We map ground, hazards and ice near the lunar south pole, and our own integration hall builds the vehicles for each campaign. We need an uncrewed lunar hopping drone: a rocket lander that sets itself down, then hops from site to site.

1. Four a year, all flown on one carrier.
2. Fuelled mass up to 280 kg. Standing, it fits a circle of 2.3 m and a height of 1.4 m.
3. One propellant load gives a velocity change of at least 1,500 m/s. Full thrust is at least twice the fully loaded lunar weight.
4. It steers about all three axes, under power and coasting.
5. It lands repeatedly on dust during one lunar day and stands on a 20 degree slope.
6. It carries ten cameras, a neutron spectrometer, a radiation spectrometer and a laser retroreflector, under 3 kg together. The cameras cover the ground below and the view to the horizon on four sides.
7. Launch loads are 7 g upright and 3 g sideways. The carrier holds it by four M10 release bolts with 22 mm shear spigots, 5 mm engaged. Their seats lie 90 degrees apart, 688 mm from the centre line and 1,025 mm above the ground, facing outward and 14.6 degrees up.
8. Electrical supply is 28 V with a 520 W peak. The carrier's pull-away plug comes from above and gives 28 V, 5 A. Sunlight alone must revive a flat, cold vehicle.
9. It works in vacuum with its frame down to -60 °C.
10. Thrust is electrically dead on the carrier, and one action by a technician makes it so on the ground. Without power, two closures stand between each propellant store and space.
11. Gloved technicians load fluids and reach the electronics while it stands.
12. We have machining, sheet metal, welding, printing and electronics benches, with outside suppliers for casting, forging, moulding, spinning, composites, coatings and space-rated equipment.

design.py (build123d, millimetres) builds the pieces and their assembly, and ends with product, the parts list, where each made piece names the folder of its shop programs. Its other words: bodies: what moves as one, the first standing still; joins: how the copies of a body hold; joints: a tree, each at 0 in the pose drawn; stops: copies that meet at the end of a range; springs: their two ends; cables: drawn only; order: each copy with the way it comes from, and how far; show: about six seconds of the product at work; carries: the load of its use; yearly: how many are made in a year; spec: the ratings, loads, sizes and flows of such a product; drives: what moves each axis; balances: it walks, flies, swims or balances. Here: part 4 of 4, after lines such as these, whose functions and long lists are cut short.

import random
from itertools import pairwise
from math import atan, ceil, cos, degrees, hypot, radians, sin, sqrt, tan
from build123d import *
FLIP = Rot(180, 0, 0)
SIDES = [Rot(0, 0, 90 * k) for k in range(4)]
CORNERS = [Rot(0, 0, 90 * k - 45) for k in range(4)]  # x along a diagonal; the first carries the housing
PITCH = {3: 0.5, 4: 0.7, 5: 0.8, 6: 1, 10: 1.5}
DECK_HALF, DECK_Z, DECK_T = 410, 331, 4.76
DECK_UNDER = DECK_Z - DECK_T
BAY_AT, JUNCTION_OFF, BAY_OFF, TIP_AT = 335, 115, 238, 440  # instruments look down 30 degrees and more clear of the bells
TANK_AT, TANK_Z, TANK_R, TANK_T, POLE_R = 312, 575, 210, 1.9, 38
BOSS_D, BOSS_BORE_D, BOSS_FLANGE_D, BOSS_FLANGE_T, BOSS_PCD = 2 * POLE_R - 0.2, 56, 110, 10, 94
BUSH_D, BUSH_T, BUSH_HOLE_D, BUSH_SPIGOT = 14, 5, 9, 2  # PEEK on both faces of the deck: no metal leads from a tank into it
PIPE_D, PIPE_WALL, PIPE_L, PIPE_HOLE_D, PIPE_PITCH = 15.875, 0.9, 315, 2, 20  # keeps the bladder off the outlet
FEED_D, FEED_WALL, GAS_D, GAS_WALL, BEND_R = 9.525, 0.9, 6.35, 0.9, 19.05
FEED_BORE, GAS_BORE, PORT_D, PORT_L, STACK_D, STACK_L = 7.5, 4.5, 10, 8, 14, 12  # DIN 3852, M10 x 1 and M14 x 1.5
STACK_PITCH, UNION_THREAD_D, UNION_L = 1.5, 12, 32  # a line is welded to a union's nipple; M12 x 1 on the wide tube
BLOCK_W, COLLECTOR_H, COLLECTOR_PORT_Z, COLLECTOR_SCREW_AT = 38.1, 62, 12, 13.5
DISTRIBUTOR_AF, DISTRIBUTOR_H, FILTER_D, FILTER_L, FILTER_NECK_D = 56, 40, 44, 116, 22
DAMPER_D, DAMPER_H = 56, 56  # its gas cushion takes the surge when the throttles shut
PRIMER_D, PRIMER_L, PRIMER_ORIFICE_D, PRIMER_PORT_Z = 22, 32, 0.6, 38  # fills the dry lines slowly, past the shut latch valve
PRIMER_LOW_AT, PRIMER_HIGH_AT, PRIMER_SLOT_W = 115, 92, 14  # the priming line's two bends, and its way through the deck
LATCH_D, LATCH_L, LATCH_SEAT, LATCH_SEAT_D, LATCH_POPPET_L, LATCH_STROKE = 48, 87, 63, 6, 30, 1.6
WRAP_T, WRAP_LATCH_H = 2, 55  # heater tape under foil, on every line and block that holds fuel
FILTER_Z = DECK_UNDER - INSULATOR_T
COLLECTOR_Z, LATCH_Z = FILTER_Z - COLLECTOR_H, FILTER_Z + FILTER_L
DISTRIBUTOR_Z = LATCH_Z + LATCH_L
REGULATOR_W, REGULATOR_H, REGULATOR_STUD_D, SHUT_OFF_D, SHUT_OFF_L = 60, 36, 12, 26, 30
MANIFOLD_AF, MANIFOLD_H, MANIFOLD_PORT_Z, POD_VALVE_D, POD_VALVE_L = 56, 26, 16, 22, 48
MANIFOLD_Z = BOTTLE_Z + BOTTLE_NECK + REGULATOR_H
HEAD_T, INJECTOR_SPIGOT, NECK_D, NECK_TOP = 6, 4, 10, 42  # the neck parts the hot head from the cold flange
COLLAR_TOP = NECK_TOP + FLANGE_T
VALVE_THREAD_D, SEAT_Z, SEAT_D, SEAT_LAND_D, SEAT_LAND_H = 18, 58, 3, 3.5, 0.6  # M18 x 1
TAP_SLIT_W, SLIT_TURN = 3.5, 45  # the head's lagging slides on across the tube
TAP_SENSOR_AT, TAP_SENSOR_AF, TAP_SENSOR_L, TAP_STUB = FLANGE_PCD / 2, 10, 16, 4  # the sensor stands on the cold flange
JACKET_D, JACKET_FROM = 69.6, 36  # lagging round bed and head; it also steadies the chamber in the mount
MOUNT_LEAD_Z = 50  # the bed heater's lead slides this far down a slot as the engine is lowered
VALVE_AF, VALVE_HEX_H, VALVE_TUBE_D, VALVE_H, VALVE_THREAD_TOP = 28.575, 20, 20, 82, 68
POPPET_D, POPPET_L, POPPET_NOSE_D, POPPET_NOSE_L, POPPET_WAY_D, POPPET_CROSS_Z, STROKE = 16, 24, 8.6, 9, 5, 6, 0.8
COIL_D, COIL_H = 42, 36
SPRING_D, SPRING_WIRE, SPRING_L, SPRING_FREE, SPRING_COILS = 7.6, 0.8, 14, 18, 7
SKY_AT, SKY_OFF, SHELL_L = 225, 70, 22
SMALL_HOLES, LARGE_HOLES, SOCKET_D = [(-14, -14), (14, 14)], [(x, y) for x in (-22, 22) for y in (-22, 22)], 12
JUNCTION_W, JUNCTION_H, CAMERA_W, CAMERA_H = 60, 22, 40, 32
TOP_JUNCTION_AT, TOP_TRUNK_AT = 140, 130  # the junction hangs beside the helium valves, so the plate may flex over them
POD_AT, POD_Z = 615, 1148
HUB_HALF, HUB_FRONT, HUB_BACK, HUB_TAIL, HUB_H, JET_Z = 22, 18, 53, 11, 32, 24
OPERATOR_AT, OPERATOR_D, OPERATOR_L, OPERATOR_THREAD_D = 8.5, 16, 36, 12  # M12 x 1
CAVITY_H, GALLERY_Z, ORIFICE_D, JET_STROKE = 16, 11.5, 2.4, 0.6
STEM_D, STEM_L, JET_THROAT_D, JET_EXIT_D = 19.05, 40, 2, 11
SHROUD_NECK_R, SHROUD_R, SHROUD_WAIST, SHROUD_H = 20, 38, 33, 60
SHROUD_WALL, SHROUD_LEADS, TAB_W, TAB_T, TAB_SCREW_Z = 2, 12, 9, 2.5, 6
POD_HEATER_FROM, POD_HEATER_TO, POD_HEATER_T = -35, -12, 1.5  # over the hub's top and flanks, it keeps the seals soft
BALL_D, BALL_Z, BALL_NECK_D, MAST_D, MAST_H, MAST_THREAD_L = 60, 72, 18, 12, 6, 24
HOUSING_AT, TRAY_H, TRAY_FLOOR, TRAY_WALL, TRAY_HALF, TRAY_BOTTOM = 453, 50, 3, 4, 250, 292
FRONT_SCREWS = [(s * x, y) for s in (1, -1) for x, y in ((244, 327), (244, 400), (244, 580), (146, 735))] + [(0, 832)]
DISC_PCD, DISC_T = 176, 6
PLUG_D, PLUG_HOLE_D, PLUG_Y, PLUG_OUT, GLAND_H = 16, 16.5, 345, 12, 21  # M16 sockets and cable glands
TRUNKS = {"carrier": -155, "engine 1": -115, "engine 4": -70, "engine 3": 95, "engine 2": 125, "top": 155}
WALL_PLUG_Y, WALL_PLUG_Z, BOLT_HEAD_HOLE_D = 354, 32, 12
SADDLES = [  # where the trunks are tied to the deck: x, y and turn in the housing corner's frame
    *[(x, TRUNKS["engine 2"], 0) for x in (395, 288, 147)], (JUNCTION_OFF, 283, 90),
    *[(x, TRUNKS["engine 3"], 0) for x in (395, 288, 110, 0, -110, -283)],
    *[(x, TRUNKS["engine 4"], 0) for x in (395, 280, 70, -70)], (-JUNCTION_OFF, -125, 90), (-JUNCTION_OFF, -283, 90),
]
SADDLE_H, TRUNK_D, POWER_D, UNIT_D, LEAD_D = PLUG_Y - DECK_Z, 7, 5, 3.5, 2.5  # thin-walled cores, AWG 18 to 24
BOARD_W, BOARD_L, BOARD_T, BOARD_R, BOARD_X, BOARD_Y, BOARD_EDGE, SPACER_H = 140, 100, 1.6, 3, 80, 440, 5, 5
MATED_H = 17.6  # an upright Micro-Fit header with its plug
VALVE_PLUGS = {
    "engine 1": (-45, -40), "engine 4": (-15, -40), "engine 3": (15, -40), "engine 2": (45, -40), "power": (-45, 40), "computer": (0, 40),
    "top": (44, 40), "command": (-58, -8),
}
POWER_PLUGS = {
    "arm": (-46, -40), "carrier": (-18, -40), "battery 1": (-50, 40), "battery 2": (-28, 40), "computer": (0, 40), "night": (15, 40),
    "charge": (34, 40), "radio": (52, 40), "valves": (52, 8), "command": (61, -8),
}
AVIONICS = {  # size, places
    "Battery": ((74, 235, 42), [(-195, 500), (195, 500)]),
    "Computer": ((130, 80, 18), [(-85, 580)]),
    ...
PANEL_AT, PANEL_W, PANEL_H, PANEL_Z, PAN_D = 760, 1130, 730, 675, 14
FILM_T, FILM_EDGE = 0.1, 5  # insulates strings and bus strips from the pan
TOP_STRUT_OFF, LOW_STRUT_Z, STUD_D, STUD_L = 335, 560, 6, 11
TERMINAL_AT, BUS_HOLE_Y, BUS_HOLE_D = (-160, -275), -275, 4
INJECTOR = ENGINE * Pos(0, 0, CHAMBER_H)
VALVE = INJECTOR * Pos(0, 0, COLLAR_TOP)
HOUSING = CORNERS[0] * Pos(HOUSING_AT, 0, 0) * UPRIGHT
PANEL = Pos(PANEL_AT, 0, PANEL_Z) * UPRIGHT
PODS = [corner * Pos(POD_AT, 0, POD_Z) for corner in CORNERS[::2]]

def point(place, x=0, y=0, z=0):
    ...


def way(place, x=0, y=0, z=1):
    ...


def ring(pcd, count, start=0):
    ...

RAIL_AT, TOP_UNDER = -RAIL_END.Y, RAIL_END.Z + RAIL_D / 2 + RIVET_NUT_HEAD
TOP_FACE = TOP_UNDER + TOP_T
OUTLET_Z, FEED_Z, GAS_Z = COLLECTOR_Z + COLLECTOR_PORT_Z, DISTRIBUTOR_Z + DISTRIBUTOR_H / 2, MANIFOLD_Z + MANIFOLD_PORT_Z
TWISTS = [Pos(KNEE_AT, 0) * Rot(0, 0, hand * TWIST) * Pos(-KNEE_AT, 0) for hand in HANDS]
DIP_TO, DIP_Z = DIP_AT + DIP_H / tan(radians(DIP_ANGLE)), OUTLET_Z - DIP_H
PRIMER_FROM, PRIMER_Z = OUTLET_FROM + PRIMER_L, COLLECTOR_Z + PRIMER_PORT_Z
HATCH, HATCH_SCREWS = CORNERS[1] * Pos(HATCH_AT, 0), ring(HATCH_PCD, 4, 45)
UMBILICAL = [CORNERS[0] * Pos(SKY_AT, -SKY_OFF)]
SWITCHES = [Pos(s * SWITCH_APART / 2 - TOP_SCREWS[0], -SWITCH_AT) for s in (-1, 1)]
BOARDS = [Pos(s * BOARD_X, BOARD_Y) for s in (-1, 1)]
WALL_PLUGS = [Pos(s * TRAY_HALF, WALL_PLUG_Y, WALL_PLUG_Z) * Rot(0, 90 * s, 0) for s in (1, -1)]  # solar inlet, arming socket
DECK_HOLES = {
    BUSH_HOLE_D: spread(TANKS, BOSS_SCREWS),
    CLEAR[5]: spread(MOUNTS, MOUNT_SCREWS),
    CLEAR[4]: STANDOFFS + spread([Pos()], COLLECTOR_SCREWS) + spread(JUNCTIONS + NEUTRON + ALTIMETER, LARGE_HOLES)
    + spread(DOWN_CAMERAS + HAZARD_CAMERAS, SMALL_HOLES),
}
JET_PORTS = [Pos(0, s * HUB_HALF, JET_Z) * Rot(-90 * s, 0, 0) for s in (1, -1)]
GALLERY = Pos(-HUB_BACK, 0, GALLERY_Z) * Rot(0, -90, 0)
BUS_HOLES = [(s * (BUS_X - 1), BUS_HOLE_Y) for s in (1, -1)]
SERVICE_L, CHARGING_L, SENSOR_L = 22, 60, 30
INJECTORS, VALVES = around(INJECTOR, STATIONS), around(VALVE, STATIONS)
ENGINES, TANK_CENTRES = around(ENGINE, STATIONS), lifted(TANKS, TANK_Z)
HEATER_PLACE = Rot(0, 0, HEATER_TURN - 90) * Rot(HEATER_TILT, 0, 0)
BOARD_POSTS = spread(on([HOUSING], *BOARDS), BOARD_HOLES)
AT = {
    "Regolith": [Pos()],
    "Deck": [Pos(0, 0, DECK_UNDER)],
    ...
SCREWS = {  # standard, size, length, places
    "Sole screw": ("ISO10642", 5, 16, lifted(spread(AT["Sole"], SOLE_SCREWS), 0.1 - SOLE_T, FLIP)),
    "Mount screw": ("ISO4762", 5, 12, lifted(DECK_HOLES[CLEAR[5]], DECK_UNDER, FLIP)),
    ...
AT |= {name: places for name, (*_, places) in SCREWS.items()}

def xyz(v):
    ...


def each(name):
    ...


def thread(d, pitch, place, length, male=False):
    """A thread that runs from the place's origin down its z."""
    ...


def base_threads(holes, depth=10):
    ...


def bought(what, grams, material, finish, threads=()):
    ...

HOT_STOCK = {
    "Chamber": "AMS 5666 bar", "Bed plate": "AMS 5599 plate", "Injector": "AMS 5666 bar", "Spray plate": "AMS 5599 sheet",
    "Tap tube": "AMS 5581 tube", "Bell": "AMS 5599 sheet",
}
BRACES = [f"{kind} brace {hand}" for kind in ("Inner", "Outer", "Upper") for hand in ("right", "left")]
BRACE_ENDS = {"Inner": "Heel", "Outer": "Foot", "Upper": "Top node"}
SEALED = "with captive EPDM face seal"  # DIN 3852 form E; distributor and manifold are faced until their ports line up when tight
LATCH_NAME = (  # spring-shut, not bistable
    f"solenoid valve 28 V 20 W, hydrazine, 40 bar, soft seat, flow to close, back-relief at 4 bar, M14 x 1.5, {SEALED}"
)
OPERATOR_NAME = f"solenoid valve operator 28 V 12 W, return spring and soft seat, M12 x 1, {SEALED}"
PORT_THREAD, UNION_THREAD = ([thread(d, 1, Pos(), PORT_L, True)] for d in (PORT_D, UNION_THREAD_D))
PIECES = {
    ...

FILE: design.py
    "Priming valve": bought(
        f"in-line solenoid valve 28 V 12 W, hydrazine, 40 bar, normally shut, 0.6 mm orifice behind a 15 micron screen, M10 x 1, {SEALED}",
        80, "stainless steel", "stainless steel", [*PORT_THREAD, thread(PORT_D, 1, Pos(0, 0, PRIMER_L), PORT_L + 2)],
    ),
    "Surge damper": bought(
        f"welded-bellows surge damper 100 bar, 50 ml of helium at 10 bar, with 28 V 2 W thermostat heater, M12 x 1, {SEALED}", 320,
        "stainless steel", "stainless steel", UNION_THREAD,
    ),
    "Filter": bought(
        f"propellant filter 15 micron, 40 bar, M14 x 1.5, {SEALED}", 300, "titanium", "titanium",
        [thread(STACK_D, STACK_PITCH, Pos(0, 0, z), STACK_L, True) for z in (0, FILTER_L + STACK_L)],
    ),
    "Latch valve": bought(
        LATCH_NAME, 620, "stainless steel", "stainless steel",
        [thread(STACK_D, STACK_PITCH, FLIP, STACK_L + 2), thread(STACK_D, STACK_PITCH, Pos(0, 0, LATCH_L + STACK_L), STACK_L, True)],
    ),
    "Latch poppet": bought(LATCH_NAME, 30, "stainless steel", "stainless steel"),
    "Service valve": bought(
        f"capped fill and drain valve 40 bar, M10 x 1, {SEALED}", 25, "stainless steel", "stainless steel", PORT_THREAD,
    ),
    "Charging valve": bought(f"capped gas charging valve 500 bar, M10 x 1, {SEALED}", 50, "stainless steel", "stainless steel", PORT_THREAD),
    "Bottle sensor": bought(f"pressure sensor 600 bar, 5 V, M10 x 1, {SEALED}", 35, "stainless steel", "stainless steel", PORT_THREAD),
    "Pressure sensor": bought(f"pressure sensor 40 bar, 5 V, M10 x 1, {SEALED}", 35, "stainless steel", "stainless steel", PORT_THREAD),
    "Chamber sensor": bought(
        "pressure sensor 25 bar, 5 V, 125 C, with M5 mounting stud and weld socket for 2 mm tube", 11, "stainless steel", "stainless steel",
        [thread(5, PITCH[5], Pos(), 5, True)],
    ),
    "Catalyst": bought("iridium on alumina catalyst pellets 3.2 mm, 105 ml", 160, "ceramic", "#3a3a3a paint"),
    # It has no cut-out: 30 W warms the bed by about 200 K, and the engine's own heat would blow a thermal fuse.
    "Bed heater": bought(
        "mineral-insulated band heater 58 bore, 28 V 30 W, 900 C, with platinum sensor, in a lagged clamp jacket", 70, "stainless steel",
        "stainless steel",
    ),
    "Head lagging": bought("slit microporous insulation ring 70 x 36, 1000 C", 30, "ceramic", "#e8e4dc paint"),
    "Insulating washer": bought("PEEK washer 4.3 x 9 x 2", 0.13, "PEEK", "#b8a078 plastic"),
    "Tank bush": bought("PEEK shoulder washer for M6, flange 14 x 5, spigot 8.9 x 2", 0.9, "PEEK", "#b8a078 plastic"),
    "Shim": bought("laminated aluminium shim 6.6 x 18, peeled to 3", 1.8, "aluminium", "aluminium"),
    "Stem shim": bought("laminated aluminium shim 17 x 34, peeled to 2", 3.7, "aluminium", "aluminium"),
    "Tank seal": {"bought": "O-ring 77 x 2.5", "material": "rubber EPDM", "finish": "black rubber"},
    "Valve seal": {"bought": "O-ring 19 x 1.5", "material": "rubber EPDM", "finish": "black rubber"},
    "Throttle coil": bought(
        "solenoid coil 28 V 30 W, 1200 turns, in a steel yoke, bore 20, with 12 W valve heater, thermostat and thermal fuse", 260, "steel",
        "blackened steel",
    ),
    "Jet operator": bought(OPERATOR_NAME, 48, "stainless steel", "stainless steel", [thread(OPERATOR_THREAD_D, 1, Pos(0, 0, 5), 5, True)]),
    "Jet plunger": bought(OPERATOR_NAME, 10, "stainless steel", "stainless steel"),
    "Mast": bought(
        "UHF stub antenna 50 ohm, M6 stud", 18, "brass", "nickel",
        [thread(6, PITCH[6], Pos(), 6, True), thread(MAST_D, 1, Pos(0, 0, MAST_H + MAST_THREAD_L), MAST_THREAD_L, True)],
    ),
    "Patch antenna": bought(
        "S-band patch antenna 160, 50 ohm", 320, "aluminium", "#c9c6cc paint",
        [thread(4, PITCH[4], Pos(*at), DISC_T) for at in ring(DISC_PCD, 4, 45)],
    ),
    "Feed-through": bought("sealed keyed circular connector M16 x 1", 14, "aluminium", "nickel", [thread(PLUG_D, 1, Pos(), 8, True)]),
    "Cable gland": bought(
        "brass cable gland M16 x 1.5, cable 5 to 9 mm", 26, "brass", "nickel", [thread(PLUG_D, 1.5, Pos(), 6, True)],
    ),
    "Gland nut": bought("hex lock nut M16x1.5, 19 across flats, 2.8 high", 2, "brass", "nickel", [thread(PLUG_D, 1.5, FLIP, 2.8)]),
    "Arming socket": bought(
        "sealed arming socket 28 V 20 A, two loops, M16 x 1", 14, "aluminium", "nickel",
        [thread(PLUG_D, 1, Pos(), 8, True), thread(PLUG_D - 2, 1, Pos(0, 0, PLUG_OUT), PLUG_OUT - 4, True)],
    ),
    "Arming plug": bought(
        "arming plug 28 V 20 A, two loops, M14 x 1 coupling", 12, "aluminium", "#b02820 anodised aluminium",
        [thread(PLUG_D - 2, 1, FLIP, PLUG_OUT - 4)],
    ),
    "Battery": bought(
        "lithium-ion battery 8S3P 28.8 V 10.5 Ah with protection, thermistor and a 15 W thermostat heater on its own lead, in an insulating jacket",
        1550, "aluminium", "silver",
    ),
    "Charge regulator": bought(
        "solar and umbilical charge regulator, 20 to 60 V in, 33.6 V 9 A to the bus and 28 V 1.5 A to the pack heaters, reverse-blocking, "
        "with two thermistor inputs and a charge-inhibit output", 180, "aluminium", "black anodised aluminium",
    ),
    "Computer": bought("flight and vision computer 28 V 20 W, six gigabit ports", 300, "aluminium", "black anodised aluminium"),
    "Radio": bought("S-band and UHF radio 28 V 15 W", 250, "aluminium", "gold"),
    "Inertial unit": bought("inertial measurement unit 5 V 1.5 W", 55, "aluminium", "#c06020 anodised aluminium"),
    "Night unit": bought(
        "insulated night survival unit with cells, timer, two latching outputs and an RS-422 command port, 28 V 2 W", 400, "aluminium", "gold",
    ),
    "Junction": bought(
        "harness junction box 28 V 10 A with gigabit switch and micro-D sockets", 130, "aluminium", "aluminium", base_threads(LARGE_HOLES),
    ),
    "Mapping camera": bought(
        "high-definition mapping camera 28 V 2 W", 120, "aluminium", "black anodised aluminium", base_threads(SMALL_HOLES),
    ),
    "Hazard camera": bought(
        "high-definition wide-angle camera 28 V 2 W, 110 degree lens", 110, "aluminium", "black anodised aluminium", base_threads(SMALL_HOLES),
    ),
    "Altimeter": bought("radar altimeter 28 V 8 W", 350, "aluminium", "gold", base_threads(LARGE_HOLES)),
    "Neutron spectrometer": bought("neutron spectrometer 28 V 2 W", 600, "aluminium", "aluminium", base_threads(LARGE_HOLES)),
    "Radiation spectrometer": bought("radiation spectrometer 28 V 3 W", 500, "aluminium", "gold", base_threads(LARGE_HOLES)),
    "Star tracker": bought("star tracker 28 V 1.5 W", 300, "aluminium", "black anodised aluminium", base_threads(LARGE_HOLES)),
    "Retroreflector": bought("laser retroreflector array, eight prisms", 20, "aluminium", "gold"),
    "Umbilical": bought("pull-away umbilical socket 28 V 5 A with data pair", 50, "aluminium", "nickel", base_threads(SMALL_HOLES)),
    "Separation switch": bought("sealed plunger switch 28 V 10 A, closed when free", 60, "aluminium", "nickel", base_threads(SMALL_HOLES)),
    "Cell string": bought("solar cell string 34 V 14 W with cover glass and blocking diode", 55, "glass", "#45427a paint"),
    "Panel core": bought("vented aluminium honeycomb 50 kg/m3, 13 thick, with two adhesive films", 780, "aluminium", "aluminium"),
    "Panel film": bought("white polyimide insulating film 0.1 thick, 5 kV", 115, "polyimide", "#dcdce0 plastic"),
    "Bus strip": bought("insulated silver bus strip 5 x 0.5, 10 A", 15, "copper", "silver"),
    "Panel terminal": bought("solar terminal box 50 V 10 A with keyed socket", 40, "PEEK", "#303034 plastic"),
    "Rivet nut": bought(
        "blind rivet nut M4, flat head, sheet 0.5-3, stainless steel", 1.4, "stainless steel", "stainless steel",
        [thread(4, PITCH[4], Pos(0, 0, -5.5), 4.5)],
    ),
    "Spacer": bought("round spacer M3 x 5, bore 3.2, outside 6, stainless steel", 0.8, "stainless steel", "stainless steel"),
    "Cable saddle": bought("bonded cable saddle with tie, for 7 mm", 1.2, "PEEK", "#b8a078 plastic"),
    "Lead bush": bought("insulating bush for a 4 mm hole, 14 long, bore 2.2", 0.3, "PEEK", "#b8a078 plastic"),
    "Connector nut": bought("hex lock nut M16x1, 19 across flats, 2.5 high", 2.6, "brass", "nickel", [thread(PLUG_D, 1, FLIP, 2.5)]),
    # Nothing is zinc-plated: zinc evaporates in vacuum and settles on optics and contacts.
    "Clinch nut": {"bought": "CLINCH M4", "finish": "stainless steel"},
    "Board nut": {"bought": "CLINCH M3", "finish": "stainless steel"},
    "Panel washer": {"bought": "ISO7089 M6", "finish": "stainless steel"},
    "Tank nut": {"bought": "ISO4035 M16x1.5", "finish": "stainless steel"},
    "Stem washer": {"bought": "ISO7089 M16", "finish": "stainless steel"},
    "Coil nut": {"bought": "ISO4035 M20x1.5", "material": "steel", "finish": "nickel"},
    "Panel nut": {"bought": "ISO4032 M6", "finish": "stainless steel"},
    **{name: {"bought": f"{kind} M{d}x{length}", "finish": "stainless steel"} for name, (kind, d, length, _) in SCREWS.items()},
}
for name, threads in {
    "Injector": [thread(VALVE_THREAD_D, 1, Pos(0, 0, SEAT_Z - SEAT_LAND_H), SEAT_Z - SEAT_LAND_H - COLLAR_TOP - 2, True)],
    "Valve body": [thread(VALVE_THREAD_D, 1, FLIP, 13)],
    "Pod hub": [thread(PORT_D, 1, port, PORT_L + 1) for port in JET_PORTS],
    "Jet stem": [thread(PORT_D, 1, Pos(0, 0, -2), PORT_L - 2, True)],
    **dict.fromkeys(("Top strut", "Lower strut"), [thread(STUD_D, PITCH[STUD_D], Pos(0, 0, -2), STUD_L - 2, True)]),
}.items():
    PIECES[name]["threads"] = threads
for name, stock in HOT_STOCK.items():
    PIECES[name]["alloy"] = f"Inconel 625, {stock}"
PIECES["Poppet"]["set"] = True


def pairs(kind, a, b, shift=0):
    """Each copy of a with the copy of b that it stands on; shift counts on round the craft."""
    first, second = each(a), each(b)
    return [[name, second[(k * len(second) // len(first) + shift) % len(second)], kind] for k, name in enumerate(first)]


# Welds are TIG; lines are orbital-welded, tube to nipple or stub. Glue is space-grade silicone or epoxy.
# The blankets' "glue" is tape, which is peeled back to reach the bay
JOINS = [
    *pairs("weld", "Deck rail", "Deck"), *pairs("weld", "Side node", "Deck"),
    *pairs("weld", "Deck rail", "Side node"), *pairs("weld", "Deck rail", "Side node", 1),
    *[join for name in BRACES for join in pairs("weld", name, "Side node")],
    *[join for name in BRACES for join in pairs("weld", name, BRACE_ENDS[name.split()[0]], -name.endswith("left"))],
    *pairs("weld", "Heel", "Foot"), *pairs("weld", "Post", "Foot"), *pairs("weld", "Post", "Top node"),
    *pairs("weld", "Top rail", "Top node"), *pairs("weld", "Top rail", "Top node", -1),
    *[[name, "Top rail-2", "weld"] for name in each("Top strut")],
    ["Lower strut-1", "Upper brace right-2", "weld"], ["Lower strut-2", "Upper brace left-2", "weld"],
    ["Housing stay-1", "Post-1", "weld"], *[[name, "Deck rail-1", "weld"] for name in each("Housing lug")],
    *[[rib, "Deck-1", "weld"] for rib in each("Upper deck rib") + each("Lower deck rib")],
    *[[upper, lower, "weld"] for upper in each("Upper deck rib") for lower in each("Lower deck rib")],
    *[
        [rib, rail, "weld"]
        for k, name in ((1, "Upper deck rib"), (0, "Lower deck rib")) for rib in each(name) for rail in each("Deck rail")[k::2]
    ],
    *pairs("crimp", "Rivet nut", "Top rail"), *pairs("press", "Board nut", "Housing tray"), *pairs("glue", "Retroreflector", "Top plate"),
    *[[name, "Top plate-1" if k < len(HATCH_SCREWS) else "Housing tray-1", "press"] for k, name in enumerate(each("Clinch nut"))],
    *[[name, "Deck-1" if k < len(SADDLES) else "Top plate-1", "glue"] for k, name in enumerate(each("Cable saddle"))],
    *pairs("weld", "Sway strut", "Sway block"),
    *[[name, each("Sway foot")[k // 2 - k % 2], "weld"] for k, name in enumerate(each("Sway strut"))],
    *pairs("weld", "Tank cradle", "Outlet boss"), *[[f"Tank cradle-{k}", f"Tank dome-{2 * k - 1}", "weld"] for k in range(1, 5)],
    *pairs("weld", "Standpipe", "Tank bung"), *pairs("weld", "Standpipe cap", "Standpipe"),
    *[
        [f"Tank dome-{2 * k - 1}", other, kind]
        for k in range(1, 5) for other, kind in ((f"Tank dome-{2 * k}", "weld"), (f"Outlet boss-{k}", "weld"), (f"Tank heater-{k}", "glue"))
    ],
    *[[f"Tank dome-{2 * k}", f"Gas boss-{k}", "weld"] for k in range(1, 5)],
    *pairs("weld", "Outlet line", "Tank bung"), *pairs("weld", "Engine line", "Valve body"), *pairs("weld", "Gas line", "Gas boss"),
    *pairs("weld", "Engine line", "Engine union"), *pairs("weld", "Gas line", "Gas union"),
    *[[line, fitting, "weld"] for line, fitting in zip(each("Outlet line") + 2 * each("Pod line"), each("Line union"))],
    *pairs("weld", "Priming union", "Priming line"),
    *[
        join
        for name in ("Outlet line", "Engine line", "Priming line", "Collector", "Distributor") for join in pairs("glue", f"{name} heater", name)
    ],
    *pairs("glue", "Outlet heater", "Outlet boss"), *pairs("glue", "Pod heater", "Pod hub"),
    *pairs("glue", "Stack heater", "Filter"), *pairs("glue", "Stack heater", "Latch valve"),
    *pairs("weld", "Injector", "Chamber"), *pairs("weld", "Spray plate", "Injector"),  # the engine's filler is ERNiCrMo-3
    *pairs("weld", "Bell", "Chamber"),  # round the pilot, through the bell's mouth, with argon behind the seat and the throat plugged
    *pairs("weld", "Tap tube", "Injector"), *pairs("weld", "Tap tube", "Chamber sensor"),  # at the head's underside and the socket's mouth
    *pairs("clamp", "Bed heater", "Chamber"), *pairs("stake", "Poppet", "Seat insert"),
    *pairs("weld", "Pod leg", "Pod hub"), *pairs("weld", "Pod leg", "Pod base"), *pairs("weld", "Jet cone", "Jet stem"),
    *pairs("weld", "Jet stem", "Pod hub"),  # seals and locks the thread
    *pairs("weld", "Window sill", "Plume shield"),  # a row of spot welds
    *[
        join
        for under, names in (
            ("Panel pan", ("Panel core", "Panel film")), ("Panel core", ("Panel skin", "Lead bush")),
            ("Panel film", ("Cell string", "Bus strip")), ("Panel skin", ("Panel rib", "Panel terminal")),
        )
        for name in names for join in pairs("glue", name, under)
    ],
    *[[a, b, "sew"] for a, b in pairwise(["Housing blanket-1", *each("Corner blanket"), "Housing blanket-1"])],
    *pairs("glue", "Corner blanket", "Deck"), *pairs("glue", "Corner blanket", "Top plate"), *pairs("glue", "Housing blanket", "Top plate"),
]

# Each valve: its joint, its moving part, what it seats on, what stops it when open, its coil, stroke, force and speed
VALVE_AXES = [
    (f"throttle {k}", f"Poppet-{k}", f"Injector-{k}", f"Valve body-{k}", f"Throttle coil-{k}", AT["Poppet"][k - 1], STROKE, 50, 160)
    for k in range(1, 5)
]
VALVE_AXES += [
    (
        f"jet {k}", f"Jet plunger-{k}", f"Pod hub-{(k + 1) // 2}", f"Jet operator-{k}", f"Jet operator-{k}",
        AT["Jet plunger"][k - 1] * FLIP, JET_STROKE, 22, 120,
    )
    for k in range(1, 5)
]
VALVE_AXES += [("latch", "Latch poppet-1", *["Latch valve-1"] * 3, AT["Latch poppet"][0], LATCH_STROKE, 100, 100)]
SEAT_INSERTS = dict(zip(each("Poppet"), each("Seat insert")))
MOVING = [axis[1] for axis in VALVE_AXES] + each("Seat insert")

# One engine at 24 bar: 106 g/s loses 5.2 bar in the feed, 5.1 in the valve and neck, 2.8 in the spray plate and 5.4 in the bed, and
#   leaves 5.5 bar before the throat: 240 N. Four give 2.3 times lunar weight; they are pulsed at 5 Hz to hover, pitch and roll.
#   The coil lifts the poppet against 23 N of pressure and 6.5 N of spring. It pulls 75 N at 28 V and 20 C, and its rated 50 N at
#   24 V and 85 C: 1.7 times the load. The neck passes 23 W to the flange at most.
# Yaw: the twist gives each engine 13 N across at 288, or 3.7 N m. One diagonal pair turns the drone left and the other right, so
#   8 % more pulse on one pair and less on the other trims half a degree of error in all four, and the jets spend no gas on it.
#   The plume shield's 4 to 7 N on the first engine's side are trimmed by the pulses too.
# Surge: the dry lines are vented to space through the throttles, and then filled through the priming valve at 13 ml/s, in 10 s and
#   with 5 bar of surge at most; the latch valve opens only when the feed sensor shows 23 bar. When four throttles shut at once, the
#   damper holds the filter to 26 bar, the distributor to 27 and the valves to 29, and the rebound stays above 14.
# Cold: with the frame at -60 C and the fuel at 10, a tank's bushes lose 5 W, which its outlet heater's 8 W make up, and a pod's hub
#   loses 7 W of its heater's 8.
# The latch valve's 100 N opens it against 68 N of pressure and 12 N of spring. Fuel that warms behind it lifts it at 4 bar over the
#   tanks and goes back to them; at those 28 bar a hot throttle on a low battery still opens, with 50 N against 33.
# One jet: 9 N; an opposed pair gives 11 N m of yaw. Its operator's 22 N lifts against 14 N of pressure and 3 N of spring.
# The bottle holds 0.79 kg of helium: 0.53 push all the fuel out at 24 bar, 0.06 stay behind, and 0.2 are the jets', seven quarter turns.
#   Past that the shut-off stays shut and the tanks blow down; at 12 bar an engine still gives 150 N. A pod valve cuts off a stuck jet.
MASS_CENTRE, CLIMB_ANGLE, CLIMB, PITCH_RANGE = [30, -14, 545], 18, 1500, [-18, 36]
HOP = {
    "name": "hop", "type": "turn-slide", "on": "moon", "moves": "drone", "at": MASS_CENTRE, "axis": xyz(way(Rot(0, CLIMB_ANGLE, 0))),
    "about": [0, 1, 0], "range": {"slide": [0, CLIMB], "turn": PITCH_RANGE}, "after": {"hop.slide": CLIMB / 2}, "lifts_off": True,
    "holds_by": "load",
}


def put(name, travel, direction=(0, 0, 1), only=None):
    """Steps that bring copies in against a direction of their own; those that come the same way share a step."""
    steps = {}
    for k, (copy, place) in enumerate(zip(each(name), AT[name]), 1):
        if not only or k in only:
            steps.setdefault(tuple(xyz(way(place, *direction).normalized())), []).append(copy)
    return [{"put": names, "from": list(towards), "travel": travel} for towards, names in steps.items()]


def drive(*names, only=None):
    return [step for name in names for step in put(name, SCREWS[name][2] + 4, only=only)]


def in_place(name, how):
    return [{"put": [copy], "in_place": how} for copy in each(name)]


def group(name, steps, *moves):
    """Built aside, then brought in along the moves, which are counted from its place outward."""
    straight = {"from": xyz(moves[0].normalized()), "travel": round(moves[0].length)}
    way_in = {"path": [xyz(move) for move in moves]} if len(moves) > 1 else straight
    return [{"group": name, "steps": [{"put": steps[0]["put"]}, *steps[1:]]}, {"put": [f"@{name}"], **way_in}]


BELOW, OUTWARD = (0, 0, -1), (1, 0, 0)


def truss_steps():
    steps = [{"put": ["Deck-1"]}, *put("Side node", 60, (0, -1, 0)), *put("Deck rail", 60, BELOW)]
    steps += put("Upper deck rib", 60, (0, -1, 0)) + put("Lower deck rib", 60, (0, -1, 0))
    steps += [{"put": each(name), "from": list(BELOW), "travel": 80} for name in BRACES[:2]]
    steps += put("Heel", 100, (-1, 0, 0)) + put("Foot", 60, (-1, -1, 0)) + put("Post", 30) + put("Top node", 30)
    for name in ("Upper brace right", "Upper brace left", "Top rail", "Outer brace right", "Outer brace left"):
        steps += [{"put": [copy], "from": xyz(way(side, 0, -1, 0)), "travel": 80} for copy, side in zip(each(name), SIDES)]
    steps += put("Top strut", 40, BELOW) + put("Lower strut", 40, BELOW) + put("Housing stay", 40, OUTWARD) + put("Housing lug", 30)
    return steps + put("Rivet nut", 15) + put("Sole", 30, BELOW) + drive("Sole screw")


def engine_steps(k):
    one = [k]
    head = put("Injector", 0, only=one) + put("Spray plate", 10, BELOW, one)
    head += put("Chamber sensor", 20, only=one) + put("Tap tube", 70, only=one)
    aside, head_on = group(f"head {k}", head, way(ENGINES[k - 1], z=20))
    poppet, poppet_on = group(f"poppet {k}", put("Poppet", 0, only=one) + put("Seat insert", 10, BELOW, one), way(ENGINES[k - 1], z=10))
    steps = put("Chamber", 0, only=one) + put("Bed plate", 70, only=one) + put("Catalyst", 70, only=one) + [head_on]
    steps += put("Bed heater", 110, BELOW, one) + put("Head lagging", 90, way(Rot(0, 0, SLIT_TURN), -1, 0, 0), one)
    steps += put("Valve seal", 20, only=one) + [poppet_on]
    for name, travel in (("Valve spring", 10), ("Valve body", 60), ("Throttle coil", 70), ("Coil nut", 30)):
        steps += put(name, travel, only=one)
    return [aside, poppet, *group(f"engine {k}", steps, way(ENGINES[k - 1], z=150))]


def tank_steps(k):
    one = [k]
    pipe = put("Tank bung", 0, only=one) + put("Standpipe", 20, only=one) + put("Standpipe cap", 10, only=one)
    pipe += put("Tank seal", PIPE_L + 40, only=one)
    aside, pipe_in = group(f"pipe {k}", pipe, Vector(0, 0, -PIPE_L - 60))
    top, top_on = group(f"tank top {k}", put("Tank dome", 0, only=[2 * k]) + put("Gas boss", 20, only=one), Vector(0, 0, 20))
    steps = put("Outlet boss", 0, only=one) + put("Tank cradle", 40, only=one) + put("Tank dome", 20, only=[2 * k - 1])
    steps += [top_on, *put("Tank heater", 20, BELOW, one)]  # both bosses' welds are inspected from inside before the girth is shut
    steps += [in_place("Bladder", "opened")[k - 1], pipe_in, *drive("Bung screw", only=range(6 * k - 5, 6 * k + 1))]
    steps += [in_place("Outlet heater", "wound")[k - 1]]
    return [aside, top, *group(f"tank {k}", steps, Vector(0, 0, 210), way(SIDES[k - 1], -100, 0, 0), Vector(0, 0, 600))]


def sway_steps():
    steps = [{"put": each("Sway foot")[:1]}]
    for k in range(4):  # round the ring: up from one foot, over a block and down to the next
        j = -k % 4
        steps += [{"put": [f"Sway strut-{2 * j + 1}"], "from": [0, 0, 1], "travel": 30}, *put("Sway block", 30, only=[j + 1])]
        steps += [{"put": [f"Sway strut-{2 * j + 2}"], "from": xyz(way(CORNERS[j], *OUTWARD)), "travel": 60}]
        steps += put("Sway foot", 30, BELOW, [(j - 1) % 4 + 1]) * (k < 3)
    return group("sway ring", steps, Vector(0, 0, 400))


def pod_steps(k):
    one, two, asides = [k], [2 * k - 1, 2 * k], []
    steps = put("Pod base", 0, only=one) + put("Pod leg", 30, only=range(3 * k - 2, 3 * k + 1)) + put("Pod hub", 30, only=one)
    for j in two:
        aside, jet_in = group(f"jet {j}", put("Jet stem", 0, only=[j]) + put("Jet cone", 20, only=[j]), way(AT["Jet stem"][j - 1], z=30))
        asides, steps = [*asides, aside], [*steps, jet_in]
    steps += [{"put": [f"Jet operator-{j}", f"Jet plunger-{j}"], "from": list(BELOW), "travel": 20} for j in two]
    steps += put("Line union", 20, only=[6 + k]) + put("Pod heater", 40, only=one)
    return asides + group(f"pod {k}", steps, Vector(0, 0, 8), way(PODS[k - 1], 12, 0, 16), way(PODS[k - 1], 200, 0, 0))


def housing_steps():
    posts = len(BOARD_POSTS)
    steps = put("Housing tray", 0) + put("Clinch nut", 10, only=range(5, len(AT["Clinch nut"]) + 1)) + put("Board nut", 10)
    steps += put("Cable gland", 20) + put("Gland nut", 10) + put("Feed-through", 20) + put("Arming socket", 20) + put("Connector nut", 10)
    steps += put("Spacer", 50, only=range(1, posts + 1)) + put("Power board", 50) + put("Valve board", 50) + drive("Board screw")
    steps += put("Insulating washer", 50, only=range(5, 13))
    steps += [step for name in AVIONICS for step in put(name, 60)] + drive("Avionics screw", "Battery screw")
    skirt = put("Housing skirt", 0) + put("A-frame", 20) + drive("Frame screw") + put("Spacer", 10, BELOW, range(posts + 1, posts + 7))
    shield, shield_on = group("plume shield", put("Plume shield", 0) + put("Window sill", 20), way(HOUSING, z=-30))
    aside, skirt_on = group("skirt", [*skirt, shield_on, *drive("Plume screw")], way(HOUSING, z=40))
    return [shield, aside, *group("housing", [*steps, skirt_on, *drive("Skirt screw")], Vector(0, 0, -900))]


def front_steps():
    """On the standing drone; it comes off the same way: clear of the A-frame, under the upper braces and out to the left."""
    front = put("Housing front", 0) + put("Patch antenna", 20, BELOW) + drive("Disc screw")
    moves = [(0, 0, 9), (0, -35, 0), (0, -25, 12), (0, 0, 110), (-900, 0, 0)]
    screws = [  # brought in beside the post, then across the face behind the solar panel
        {"put": [copy], "path": [xyz(way(HOUSING, *move)) for move in ((0, 0, 16), (-100 - x, 600 - y, 0), (0, 0, 900))]}
        for copy, (x, y) in zip(each("Front screw"), FRONT_SCREWS)
    ]
    return group("front", front, *[way(HOUSING, *move) for move in moves]) + screws


def top_plate_steps():
    steps = put("Top plate", 0) + put("Clinch nut", 10, only=range(1, 5)) + put("Junction", 20, only=[5])
    steps += put("Cable saddle", 20, only=range(len(SADDLES) + 1, len(AT["Cable saddle"]) + 1))
    for name in ("Radiation spectrometer", "Star tracker", "Retroreflector", "Umbilical", "Separation switch"):
        steps += put(name, 30)
    return group("top plate", steps + drive("Instrument screw"), Vector(0, 0, 200))


def panel_steps():
    """The sandwich is cured flat; the ribs are bolted to the struts first, and it is bonded to them where they lie."""
    ribs = [{"put": each("Panel rib"), "from": list(OUTWARD), "travel": 60}]
    for name in ("Panel washer", "Panel nut"):
        ribs += [{"put": each(name), "path": [[10, 0, 0], [0, 0, -30], [60, 0, 0]]}]
    steps = put("Panel pan", 0) + put("Panel core", 20, BELOW) + put("Panel skin", 20, BELOW) + put("Panel film", 20)
    steps += put("Cell string", 20) + put("Bus strip", 20) + put("Lead bush", 20, BELOW) + put("Panel terminal", 20)
    return ribs + group("panel", steps, Vector(60, 0, 0))


BUSHES = len(DECK_HOLES[BUSH_HOLE_D])
ORDER = [
    *truss_steps(), *put("Engine mount", 40), *drive("Mount screw"),
    *[step for k in range(1, 5) for step in engine_steps(k)], *drive("Engine screw"),
    *put("Insulating washer", 10, BELOW, range(1, 5)), *put("Collector", 30, BELOW), *put("Standoff", 30, BELOW),
    *put("Mapping camera", 30), *put("Hazard camera", 30), *put("Altimeter", 30), *put("Neutron spectrometer", 30),
    *[
        {"put": [copy], "path": [[0, 0, 200], xyz(Vector(at.position.X, at.position.Y) * -0.3), [0, 0, 600]]}
        for copy, at in zip(each("Deck screw"), AT["Deck screw"])
    ],
    *put("Junction", 30, only=range(1, 5)), *drive("Junction screw"), *put("Cable saddle", 30, only=range(1, len(SADDLES) + 1)),
    *put("Filter", 30), {"put": ["Latch valve-1", "Latch poppet-1"], "from": [0, 0, 1], "travel": 30},
    *put("Distributor", 30), *put("Pressure sensor", 20, only=[1]), *put("Engine union", 20), *put("Engine line", 40),
    *put("Priming valve", 20), *put("Priming union", 20, only=[1]), *put("Priming union", 20, only=[2]),
    *put("Priming line", 60), *put("Surge damper", 20),
    *[step for name in ("Stack", "Distributor", "Engine line", "Priming line") for step in in_place(f"{name} heater", "wound")],
    *put("Tank bush", 10, only=range(1, BUSHES + 1)), *[step for k in range(1, 5) for step in tank_steps(k)],
    *put("Tank bush", 10, only=range(BUSHES + 1, 2 * BUSHES + 1)), *drive("Tank screw"),
    *put("Line union", 20, only=range(1, 5)), *put("Outlet line", 40, BELOW), *put("Service valve", 20),
    *in_place("Collector heater", "wound"), *in_place("Outlet line heater", "wound"),
    *put("Helium bottle", 400), *put("Stem shim", 40), *put("Tie plate", 300), *drive("Bottle screw"),
    *put("Regulator", 20), *put("Gas manifold", 20), *put("Pod valve", 20), *put("Line union", 20, only=[5, 6]), *put("Gas union", 20),
    *put("Pod line", 40), *sway_steps(), *put("Stem washer", 40), *put("Tank nut", 40),
    *put("Gas line", 40), *put("Charging valve", 20), *put("Pressure sensor", 20, only=[2]), *put("Bottle sensor", 20),
    *housing_steps(), *put("Shim", 40, (0, -1, 0), [5, 6]), {"put": ["Shim-7"], "from": xyz(way(HOUSING, *OUTWARD)), "travel": 40},
    *drive("Housing bolt", "Stay screw"),
    *put("Heat shield", 60, BELOW), *drive("Shield screw"),
    *put("Bell", 30),
    *in_place("Housing blanket", "tied"), *in_place("Corner blanket", "tied"),  # draped, sewn and taped
    *put("Shim", 10, only=range(1, 5)), *top_plate_steps(), *drive("Plate screw", "Sway screw"),
    *[step for k in (1, 2) for step in pod_steps(k)], *drive("Pod screw"),
    *put("Pod shroud", 100, OUTWARD), *drive("Shroud screw"), *put("Mast", 20), *put("Radome", 60),
    *panel_steps(), *front_steps(),
    {"put": each("Hydrazine"), "in_place": "poured"},  # pumped into the evacuated bladders through the service valve
    *put("Fill cover", 20, BELOW), *drive("Cover screw"), *put("Hatch", 20), *drive("Hatch screw"), *put("Arming plug", 20),
    *put("Regolith", 50, BELOW),  # the drone comes down to it
]



def cable(d, frame, *corners):
    """Straight runs between the corners, with bends of a little over three diameters' radius."""
    points = [c if isinstance(c, Vector) else point(frame, *c) for c in corners]
    runs = [(b - a).normalized() for a, b in pairwise(points)]
    through = [(points[0], runs[0])]
    for corner, (before, after) in zip(points[1:], pairwise(runs)):
        tangent = 3.4 * d * tan(radians(before.get_angle(after) / 2))
        through += [(corner - before * tangent, before), (corner + after * tangent, after)]
    through.append((points[-1], runs[-1]))
    return {"d": d, "finish": "black rubber", "through": [["drone", xyz(at), xyz(run)] for at, run in through]}

def trunks():
    """From the glands in the housing's back to the five junctions and the umbilical, in the housing corner's frame."""
    start, near, high, port = HOUSING_AT - GLAND_H, BAY_AT - JUNCTION_W / 2, TOP_UNDER - SADDLE_H, 22 - TOP_JUNCTION_AT

    def riser(y, between_tanks):
        return [(start - 25, *at) for at in ((y, PLUG_Y), (y, PLUG_Y + 45), (between_tanks, PLUG_Y + 135), (between_tanks, high))]

    ways = {
        "carrier": lambda y: riser(y, -SKY_OFF) + [(SKY_AT + SOCKET_D / 2 - 1, -SKY_OFF, high)],
        "engine 1": lambda y: [(near + JUNCTION_W, y, PLUG_Y)],
        "engine 2": lambda y: [(JUNCTION_OFF, y, PLUG_Y), (JUNCTION_OFF, near, PLUG_Y)],
        "engine 3": lambda y: [(-near, y, PLUG_Y)],
        "engine 4": lambda y: [(-JUNCTION_OFF, y, PLUG_Y), (-JUNCTION_OFF, -near, PLUG_Y)],
        "top": lambda y: riser(y, SKY_OFF) + [(TOP_TRUNK_AT, SKY_OFF, high), (TOP_TRUNK_AT, port, high), (JUNCTION_W / 2, port, high)],
    }
    return [cable(TRUNK_D, CORNERS[0], (start, y, PLUG_Y), *ways[name](y)) for name, y in TRUNKS.items()]


def engine_leads(corner, twist):
    """From a deck junction to the coil, heaters, sensor, cameras and instrument near it."""
    lid, socket, tip, wrap = DECK_Z + JUNCTION_H, DECK_UNDER + 1.5, TIP_AT / sqrt(2), FEED_D / 2 + WRAP_T
    inner, far = BAY_AT - JUNCTION_W / 2, -JUNCTION_OFF - JUNCTION_W / 2
    valve, tank = twist * VALVE, Rot(0, 0, -45) * Pos(TANK_AT, 0)
    coil, off_coil = (point(valve, 0, -COIL_D / 2 - k, VALVE_HEX_H + COIL_H / 2) for k in (5, 17))
    heater, off_heater = (point(twist * INJECTOR, 0, -JACKET_D / 2 - k, NECK_TOP - MOUNT_LEAD_Z) for k in (0, 22))
    sensor, off_sensor = (point(valve, TAP_SENSOR_AT + TAP_SENSOR_AF / 2 + k, 0, TAP_SENSOR_L - 3) for k in (0, 19))
    patch, off_patch = (point(tank * Pos(0, 0, TANK_Z) * HEATER_PLACE, z=-TANK_R - TANK_T - 0.5 - k) for k in (0, 20))
    inlet, outlet = point(valve, wrap, 0, VALVE_H + 8), point(Rot(0, 0, -45), 260, wrap, DIP_Z)
    band, off_band = (point(tank, 0, BOSS_FLANGE_D / 2 + k, PLUG_Y) for k in (WRAP_T, 57))
    ways = [
        [tuple(coil), tuple(off_coil), (inner + 8, -66, lid + 66), (inner + 8, -95, lid + 44), (inner + 8, -95, lid)],
        [tuple(heater), tuple(off_heater), (inner + 18, -80, heater.Z), (inner + 18, -108, heater.Z), (inner + 18, -108, lid)],
        [tuple(sensor), tuple(off_sensor), (BAY_AT + 3, -62, sensor.Z), (BAY_AT, -95, lid + 28), (BAY_AT, -95, lid)],
        [tuple(patch), tuple(off_patch), (off_patch.X, off_patch.Y, lid)],
        [tuple(inlet), (360, 0, inlet.Z + 10), (360, -60, lid + 70), (350, -95, lid + 28), (350, -95, lid)],
        [tuple(outlet), (235, -132, DIP_Z), (235, -132, PLUG_Y), (inner, -132, PLUG_Y)],
        [tuple(band), tuple(off_band), (inner, off_band.Y, PLUG_Y)],
        [(tip, -tip, socket), (tip, -tip, PLUG_Y), (tip, far, PLUG_Y)],
        [(BAY_AT, -BAY_OFF, socket), (BAY_AT, -BAY_OFF, PLUG_Y), (BAY_AT, far, PLUG_Y)],
        [
            (BAY_AT, BAY_OFF, socket), *[(BAY_AT + x, y, lid + 11) for x, y in ((0, BAY_OFF), (47, 150), (47, -70), (20, -125))],
            (BAY_AT + 20, -125, lid),
        ],
    ]
    return [cable(LEAD_D, corner, *corners) for corners in ways]


def stack_leads():
    """The first junction serves the latch valve, the second the stack's and the collector's heaters, the third the priming valve and
    its line's heater, the fourth the feed pressure sensor and the heaters of distributor and damper."""
    near, low, aside = BAY_AT - JUNCTION_W / 2, PLUG_Y + 8, Rot(0, 0, -45)
    latch, wrap, band = LATCH_Z + WRAP_LATCH_H + 10, FILTER_Z + FILTER_L / 2, DISTRIBUTOR_Z + 5
    block, can = point(aside, BLOCK_W / 2 + WRAP_T, 0, COLLECTOR_Z + 32), DISTRIBUTOR_Z + DISTRIBUTOR_H + 20
    primer, off_primer = (point(aside, (BLOCK_W + PRIMER_L) / 2, PRIMER_D / 2 + k, PRIMER_Z) for k in (0, 14))
    line, off_line = (point(aside, (PRIMER_LOW_AT + PRIMER_HIGH_AT) / 2, GAS_D / 2 + k, (PRIMER_Z + FEED_Z) / 2) for k in (WRAP_T, 20))
    sensor, off_sensor = (point(aside, DISTRIBUTOR_AF / 2 + SENSOR_L + k, 0, FEED_Z) for k in (0, 14))

    def lead(k, end, *corners):
        """Down or up to the deck at its last corner, and across to the junction's inner face."""
        return cable(LEAD_D, CORNERS[k - 1], *corners, (*corners[-1][:2], low), (220, end, low), (near, end, PLUG_Y))

    return [
        lead(1, -105, (LATCH_D / 2, 0, latch), (70, 0, latch)),
        lead(2, -95, (FILTER_D / 2 + WRAP_T, 0, wrap), (70, 0, wrap)),
        lead(2, -105, tuple(block), (40, -40, block.Z), (130, -60, block.Z)),
        lead(3, -105, tuple(primer), tuple(off_primer), (125, -40, PRIMER_Z)),
        lead(3, -120, tuple(line), tuple(off_line)),
        lead(4, -105, tuple(sensor), tuple(off_sensor)),
        lead(4, -97, (DAMPER_D / 2, 0, can), (45, 0, can), (70, -24, can)),
        lead(4, -90, (DISTRIBUTOR_AF / 2 + WRAP_T, 0, band), (70, 0, band)),
    ]


def top_leads():
    """From the top junction to the gas valves and sensors, the sky instruments and the pods; from the umbilical to its two switches."""
    face, high, socket = JUNCTION_W / 2, TOP_UNDER - JUNCTION_H / 2, TOP_FACE - 1.5
    sensor, riser, exit_z = MANIFOLD_AF / 2 + SENSOR_L, POD_AT - 61, POD_Z - SHROUD_H + SHROUD_LEADS
    bottle, low, valve = MANIFOLD_Z - REGULATOR_H / 2, high - 6, MANIFOLD_AF / 2 + POD_VALVE_L / 2
    inner, outer = TOP_JUNCTION_AT - face, TOP_JUNCTION_AT + face
    leads = [
        cable(LEAD_D, CORNERS[3], (sensor, 0, GAS_Z), (sensor + 14, 0, GAS_Z), (sensor + 14, 0, low), (inner, 0, low)),
        cable(LEAD_D, CORNERS[3], (REGULATOR_W / 2 + SENSOR_L, 0, bottle), (90, 0, bottle), (90, 12, low), (inner, 12, low)),
        cable(
            LEAD_D, CORNERS[2], (REGULATOR_W / 2 + SHUT_OFF_L, 0, bottle), (90, 0, bottle), (90, 30, bottle), (90, 30, low),
            (90, inner + 8, low), (face, inner + 8, low),
        ),
        cable(LEAD_D, CORNERS[3], (SKY_AT, 0, socket), (SKY_AT, 0, high), (outer, 0, high)),
        cable(LEAD_D, CORNERS[2], (SKY_AT, SKY_OFF, socket), (SKY_AT, SKY_OFF, high), (110, outer - 8, high), (face, outer - 8, high)),
    ]
    shell, (far, near) = SOCKET_D / 2 - 1, (point(UMBILICAL[0].inverse() * switch) for switch in SWITCHES)
    for run in ([(far.X, far.Y), (far.X, 0), (-shell, 0)], [(near.X, near.Y), (0, -shell)]):
        leads.append(cable(UNIT_D, UMBILICAL[0], (*run[0], socket), *[(*at, high - 3) for at in run]))

    def from_pod(corner, side, start, down, beside, end):
        """Down through the top plate's slot, then close under the plate, past the sway block and aside to the junction."""
        lane, port = 80 + side * end, side * TOP_JUNCTION_AT + end
        run = [(riser, down), (510, down), (420, beside), (lane, beside), (lane, port), (face, port)]
        return cable(LEAD_D, corner, *start, (riser, down, start[-1][2] - 30 * (len(start) > 2)), *[(*at, TOP_UNDER - 4) for at in run])

    for corner, side in zip(CORNERS[::2], (-1, 1)):
        run = ((valve, POD_VALVE_D / 2, GAS_Z), (valve, 26, GAS_Z), (valve, 26, low), (22, 80, low), (22, inner, low))
        leads.append(cable(LEAD_D, corner, *[(x, side * y, z) for x, y, z in run]))
        for s in (1, -1):
            leads.append(from_pod(corner, side, [(POD_AT, s * OPERATOR_AT, z) for z in (POD_Z - OPERATOR_L, exit_z)], 2 * s, 32 * s, 9 * s))
        mast = POD_Z + HUB_H + MAST_H / 2
        leads.append(from_pod(corner, side, [(POD_AT - BALL_NECK_D / 2, 0, mast), (riser, 13, mast), (riser, 13, exit_z)], 7, 38, 15))
        flank, middle = -HUB_HALF - POD_HEATER_T, POD_Z + HUB_H / 2
        start = [(POD_AT + POD_HEATER_FROM, flank, middle), (riser, flank, middle), (riser, -13, exit_z)]
        leads.append(from_pod(corner, side, start, -7, -38, -15))
    return leads


def solar_leads():
    plug, (x, y) = HOUSING * WALL_PLUGS[0], TERMINAL_AT
    leads = [cable(2, PANEL, (*at, FILM_T), (*at, -PAN_D - 8), (x + s * 30, y, -PAN_D - 8)) for s, at in zip((1, -1), BUS_HOLES)]
    return [*leads, cable(UNIT_D, PANEL, (x, y, -PAN_D - 14), (x, y, -50), point(plug, z=PLUG_OUT + 25), point(plug, z=PLUG_OUT))]


def housing_leads():
    """Inside the tray. A lead bends only above its plug; leads that cross lie at different heights."""
    board = TRAY_FLOOR + SPACER_H + BOARD_T
    high, middle, low, side, gland = board + MATED_H + 3.4 * POWER_D, board + MATED_H + 3.4 * UNIT_D, 17.5, TRAY_FLOOR + 9, 6
    power, valve = (
        {name: (place.position.X + x, BOARD_Y + y) for name, (x, y) in plugs.items()}
        for place, plugs in zip(BOARDS, (POWER_PLUGS, VALVE_PLUGS))
    )

    def wall(name, across=0, along=0):
        """The middle of a box, or of one of its sides."""
        (width, length, _), places = AVIONICS[name]
        return places[-1][0] + across * width / 2, places[-1][1] + along * length / 2

    def up(at, height, start=board):
        return [(*at, start), (*at, height)]

    def hoop(a, start, b, end, height):
        return up(a, height, start) + up(b, height, end)[::-1]

    lid, (battery, _), (computer, row), (radio, _) = TRAY_FLOOR + AVIONICS["Computer"][0][2], *[
        wall(name, across) for name, across in (("Battery", -1), ("Computer", 1), ("Radio", -1))
    ]
    lane, inlet, charger = BOARD_Y + BOARD_L / 2 + 16, TRAY_HALF - 8, wall("Charge regulator")[1]
    thick = [hoop((x, PLUG_Y), gland, (power | valve)[name], board, high) for name, x in TRUNKS.items()]
    thick += [
        up(power["battery 1"], high) + [(-battery, power["battery 1"][1], high)],
        up(power["battery 2"], high) + [(-96, lane + 2, high), (-70, lane + 2, side), (battery, lane + 2, side)],
        up(power["arm"], high) + [(-170, 362, high), (-205, WALL_PLUG_Y, WALL_PLUG_Z), (-inlet, WALL_PLUG_Y, WALL_PLUG_Z)],
        up(power["charge"], high) + [(-10, lane + 6, high), (15, 545, 30), (15, charger, 20), (*wall("Charge regulator", -1), 20)],
        hoop(power["valves"], board, valve["power"], board, high),
    ]
    thin = [
        [(x, y, WALL_PLUG_Z) for x, y in ((inlet, WALL_PLUG_Y), (185, WALL_PLUG_Y), (battery - 5, 375), (battery - 5, 630))]
        + [(battery - 5, charger, 20), (*wall("Charge regulator", 1), 20)],
        hoop(power["computer"], board, (power["computer"][0], row - 25), lid, middle),
        hoop(power["radio"], board, (radio + 30, row - 25), lid, high),
        up(power["night"], high) + [(-35, lane + 6, high), (-10, 545, 30), (-10, wall("Night unit", 0, -1)[1], 24)],
        up(valve["computer"], middle) + [(60, lane - 3, middle), (-58, lane - 3, middle)] + up((-58, row - 25), middle, lid)[::-1],
        [(wall("Inertial unit")[0], y, side) for y in (wall("Computer", 0, 1)[1], wall("Inertial unit", 0, -1)[1])],
        [(computer - 18, y, side) for y in (wall("Computer", 0, 1)[1], wall("Night unit", 0, -1)[1])],
        hoop(power["command"], board, valve["command"], board, middle),
        [(x, row + 10, side) for x in (computer, radio)],
        [(radio, row + 30, side), (radio - 14, row + 30, side), (radio - 14, row + 30, TRAY_H - DISC_T)],
    ]
    # Each trunk's data pair goes between the boards to its own port of the computer, and the top trunk's coaxial core to the radio.
    data = []
    for k, x in enumerate([*TRUNKS.values(), TRUNKS["top"] + LEAD_D]):
        y, between, port = PLUG_Y + 18 + 5 * int(abs(k - 2.5)), 2.6 * (k - 3), row - 35 + 6 * k
        end = computer if k < len(TRUNKS) else radio
        data.append(up((x, PLUG_Y), low, gland) + [(x, y, low), (between, y, low), (between, port, low), (end, port, low)])
    return [cable(d, HOUSING, *corners) for d, ways in ((POWER_D, thick), (UNIT_D, thin), (LEAD_D, data)) for corners in ways]


# Rails
#   Charge, 33.6 V 9 A: eighteen strings, two bus strips, the terminal box and the wall connector, or the umbilical's 5 A, into the charge
#     regulator, and from it through a fuse to the bus. It blocks the way back, and feeds the bus whatever state the packs are in.
#   Bus, 28 V 20 A: two batteries, each through its fuse, then the charge switch and the arming plug's first loop. While the regulator
#     has power to spare and a pack is outside 0 to 45 C, it opens that switch: no charge goes in, and the switch's diodes still let the
#     packs feed the bus. Only the night unit is always on it.
#   Pack heat, 28 V 1.1 A: the regulator's second output or the warm rail, each through a diode, and one fuse. So the Sun alone warms
#     flat, cold packs until they may be charged.
#   Run, 28 V 3 A: switched on by the night unit, when its timer, the Sun or the carrier wakes it, and held on by the controller. Computer,
#     radio, controller and instruments each have their fuse, and each trunk's instruments a branch fuse. To sleep, the computer sets the
#     night unit's timer and outputs over its command lead, and the controller lets go.
#   Warm, 28 V 12 A: all heaters, with a branch fuse for each trunk. Asleep, the night unit switches it; awake, the controller's two
#     command lines turn it on or shed it, whatever the night unit says.
#   Armed, 28 V 8 A: the bus through a 10 A fuse, the arming plug's second loop and both separation switches in series; feeds only the
#     valve coils, through branch fuses: 3 A for each throttle, 2 A for the latch valve, 1 A each for priming valve and helium shut-off,
#     4 A for the pods. On the carrier, or with a wire broken, it is dead. Pulling the plug is the stop: all valves shut.
#   Logic, 5 V 1 A: the valve board's converter; feeds its controller and, through a fuse, the sensors.
# Loads, each on a low-side switch or an input of the valve board
#   Throttle coil 1.1 A, bed heater 1.1 A, chamber pressure, bed and outlet line temperatures: that engine's trunk and junction. A bed is
#     warmed to 120 C before a start. A throttle's coil empties through a diode and a 15 V suppressor, so that its poppet drops quickly.
#   Latch valve 0.7 A: the first engine's trunk. Priming valve 0.45 A: the third's. Feed pressure: the fourth's.
#   Jet operators, pod valves and helium shut-off, 0.45 A each, bottle and manifold pressures, pod temperatures: the top trunk.
#   Tank, outlet, valve, line, collector, stack, distributor, damper and pod heaters, 182 W in all, on their own thermostats at 10 C: the
#     warm rail at the nearest junction.
#   Cameras and instruments: each its own port of the nearest junction's switch, which has a gigabit pair to the computer.
#   Umbilical and separation switches: the carrier trunk, to the power board.
#   Inertial unit, night unit and radio: the computer. Patch antenna: the radio. Stub antennas: a coaxial core of the top trunk.
CABLES = trunks() + [lead for corner, twist in zip(CORNERS, TWISTS) for lead in engine_leads(corner, twist)]
CABLES += stack_leads() + top_leads() + solar_leads() + housing_leads()


def valves(engines=(), jets=()):
    """The numbered valves open, the others shut."""
    return {f"throttle {k}": STROKE * (k in engines) for k in range(1, 5)} | {f"jet {k}": JET_STROKE * (k in jets) for k in range(1, 5)}


WARMED = ("Tank", "Outlet", "Outlet line", "Engine line", "Priming line", "Collector", "Stack", "Distributor", "Pod")
HEAT = {"Chamber": 800, "Bed heater": 200} | {f"{name} heater": 40 for name in WARMED}

product = {
    "name": "Lunar hopping drone",
    "yearly": 4,
    "balances": True,  # it flies
    "pieces": PIECES,
    "bodies": {
        "moon": each("Regolith"),
        "drone": [copy for name in AT if name != "Regolith" for copy in each(name) if copy not in MOVING],
        **{f"{name} poppet": [moving, *filter(None, [SEAT_INSERTS.get(moving)])] for name, moving, *_ in VALVE_AXES},
    },
    "joins": JOINS,
    "joints": [HOP] + [
        {
            "name": name, "type": "slide", "on": "drone", "moves": f"{name} poppet", "at": xyz(place.position), "axis": xyz(way(place)),
            "range": [0, stroke],
        }
        for name, *_, place, stroke, _, _ in VALVE_AXES
    ],
    "stops": [
        {"joint": name, "at": at, "between": between}
        for name, moving, seat, stop, _, _, stroke, *_ in VALVE_AXES
        for at, between in ((0, [SEAT_INSERTS.get(moving, moving), seat]), (stroke, [moving, stop]))
    ],
    "springs": [
        {"copy": copy, "from": [f"throttle {k} poppet", xyz(place.position)], "to": ["drone", xyz(point(place, z=SPRING_L))]}
        for k, (copy, place) in enumerate(zip(each("Valve spring"), AT["Valve spring"]), 1)
    ],
    "drives": [
        {"joint": name, "by": [coil, moving], "rated": force, "peak": force, "speed": speed}
        for name, moving, _, _, coil, _, _, force, speed in VALVE_AXES
    ],
    "cables": CABLES,
    "order": ORDER,
    "show": [
        {"move": {"latch": LATCH_STROKE} | valves((1, 2, 3, 4)), "seconds": 0.3},
        {"move": {"hop.slide": CLIMB / 2}, "seconds": 1.2},
        {"move": valves((3, 4), (1, 3)), "seconds": 0.1},
        {"move": {"hop.slide": CLIMB, "hop.turn": 20}, "seconds": 1.2},
        {"move": valves((1, 2), (2, 4)), "seconds": 0.1},
        {"move": {"hop.slide": CLIMB / 2, "hop.turn": -15}, "seconds": 1.3},
        {"move": valves((1, 2, 3, 4)), "seconds": 0.1},
        {"move": {"hop.slide": 0, "hop.turn": 0}, "seconds": 1.5},
        {"move": {"latch": 0} | valves(), "seconds": 0.3},
    ],
    # All that the deck bears, at the 7 g of launch: 44 MPa in a rib, 46 in the deck and 59 in a rail, where welded 6061 yields at 105.
    "carries": [{"on": each("Outlet boss"), "newtons": 14400}],
    "spec": {
        "grams": 250000,  # fuelled
        "size": [None, None, 1220],
        "volts": 28,
        "watts": 520,
        "loads": [
            {"in": "Tank dome-1", "bar": 24},  # a sphere: 133 MPa in its wall
            {"in": "Chamber-1", "bar": 11},
            {"on": "Injector-1", "newtons": 240, "way": xyz(way(ENGINES[0]))},
            {"on": "Tie plate-1", "newtons": 2600, "way": [1, 0, 0]},  # the upper half of the tanks at 3 g sideways
        ],
        "hot": {copy: heat for name, heat in HEAT.items() for copy in each(name)},
        "flows": [  # one engine and one jet; the others are alike
            {
                "of": "hydrazine", "bar": 24, "in": xyz(point(VALVES[0], z=VALVE_H - 2)), "out": xyz(point(INJECTORS[0])),
                "open": {"throttle 1": STROKE}, "shut": {"throttle 1": 0}, "bore": STROKE / 2,
            },
            {
                "of": "helium", "bar": 24, "in": xyz(point(PODS[0] * GALLERY, z=-2)), "out": xyz(point(AT["Jet stem"][0], z=STEM_L - 4)),
                "open": {"jet 1": JET_STROKE}, "shut": {"jet 1": 0}, "bore": JET_STROKE,
            },
        ],
    },
}
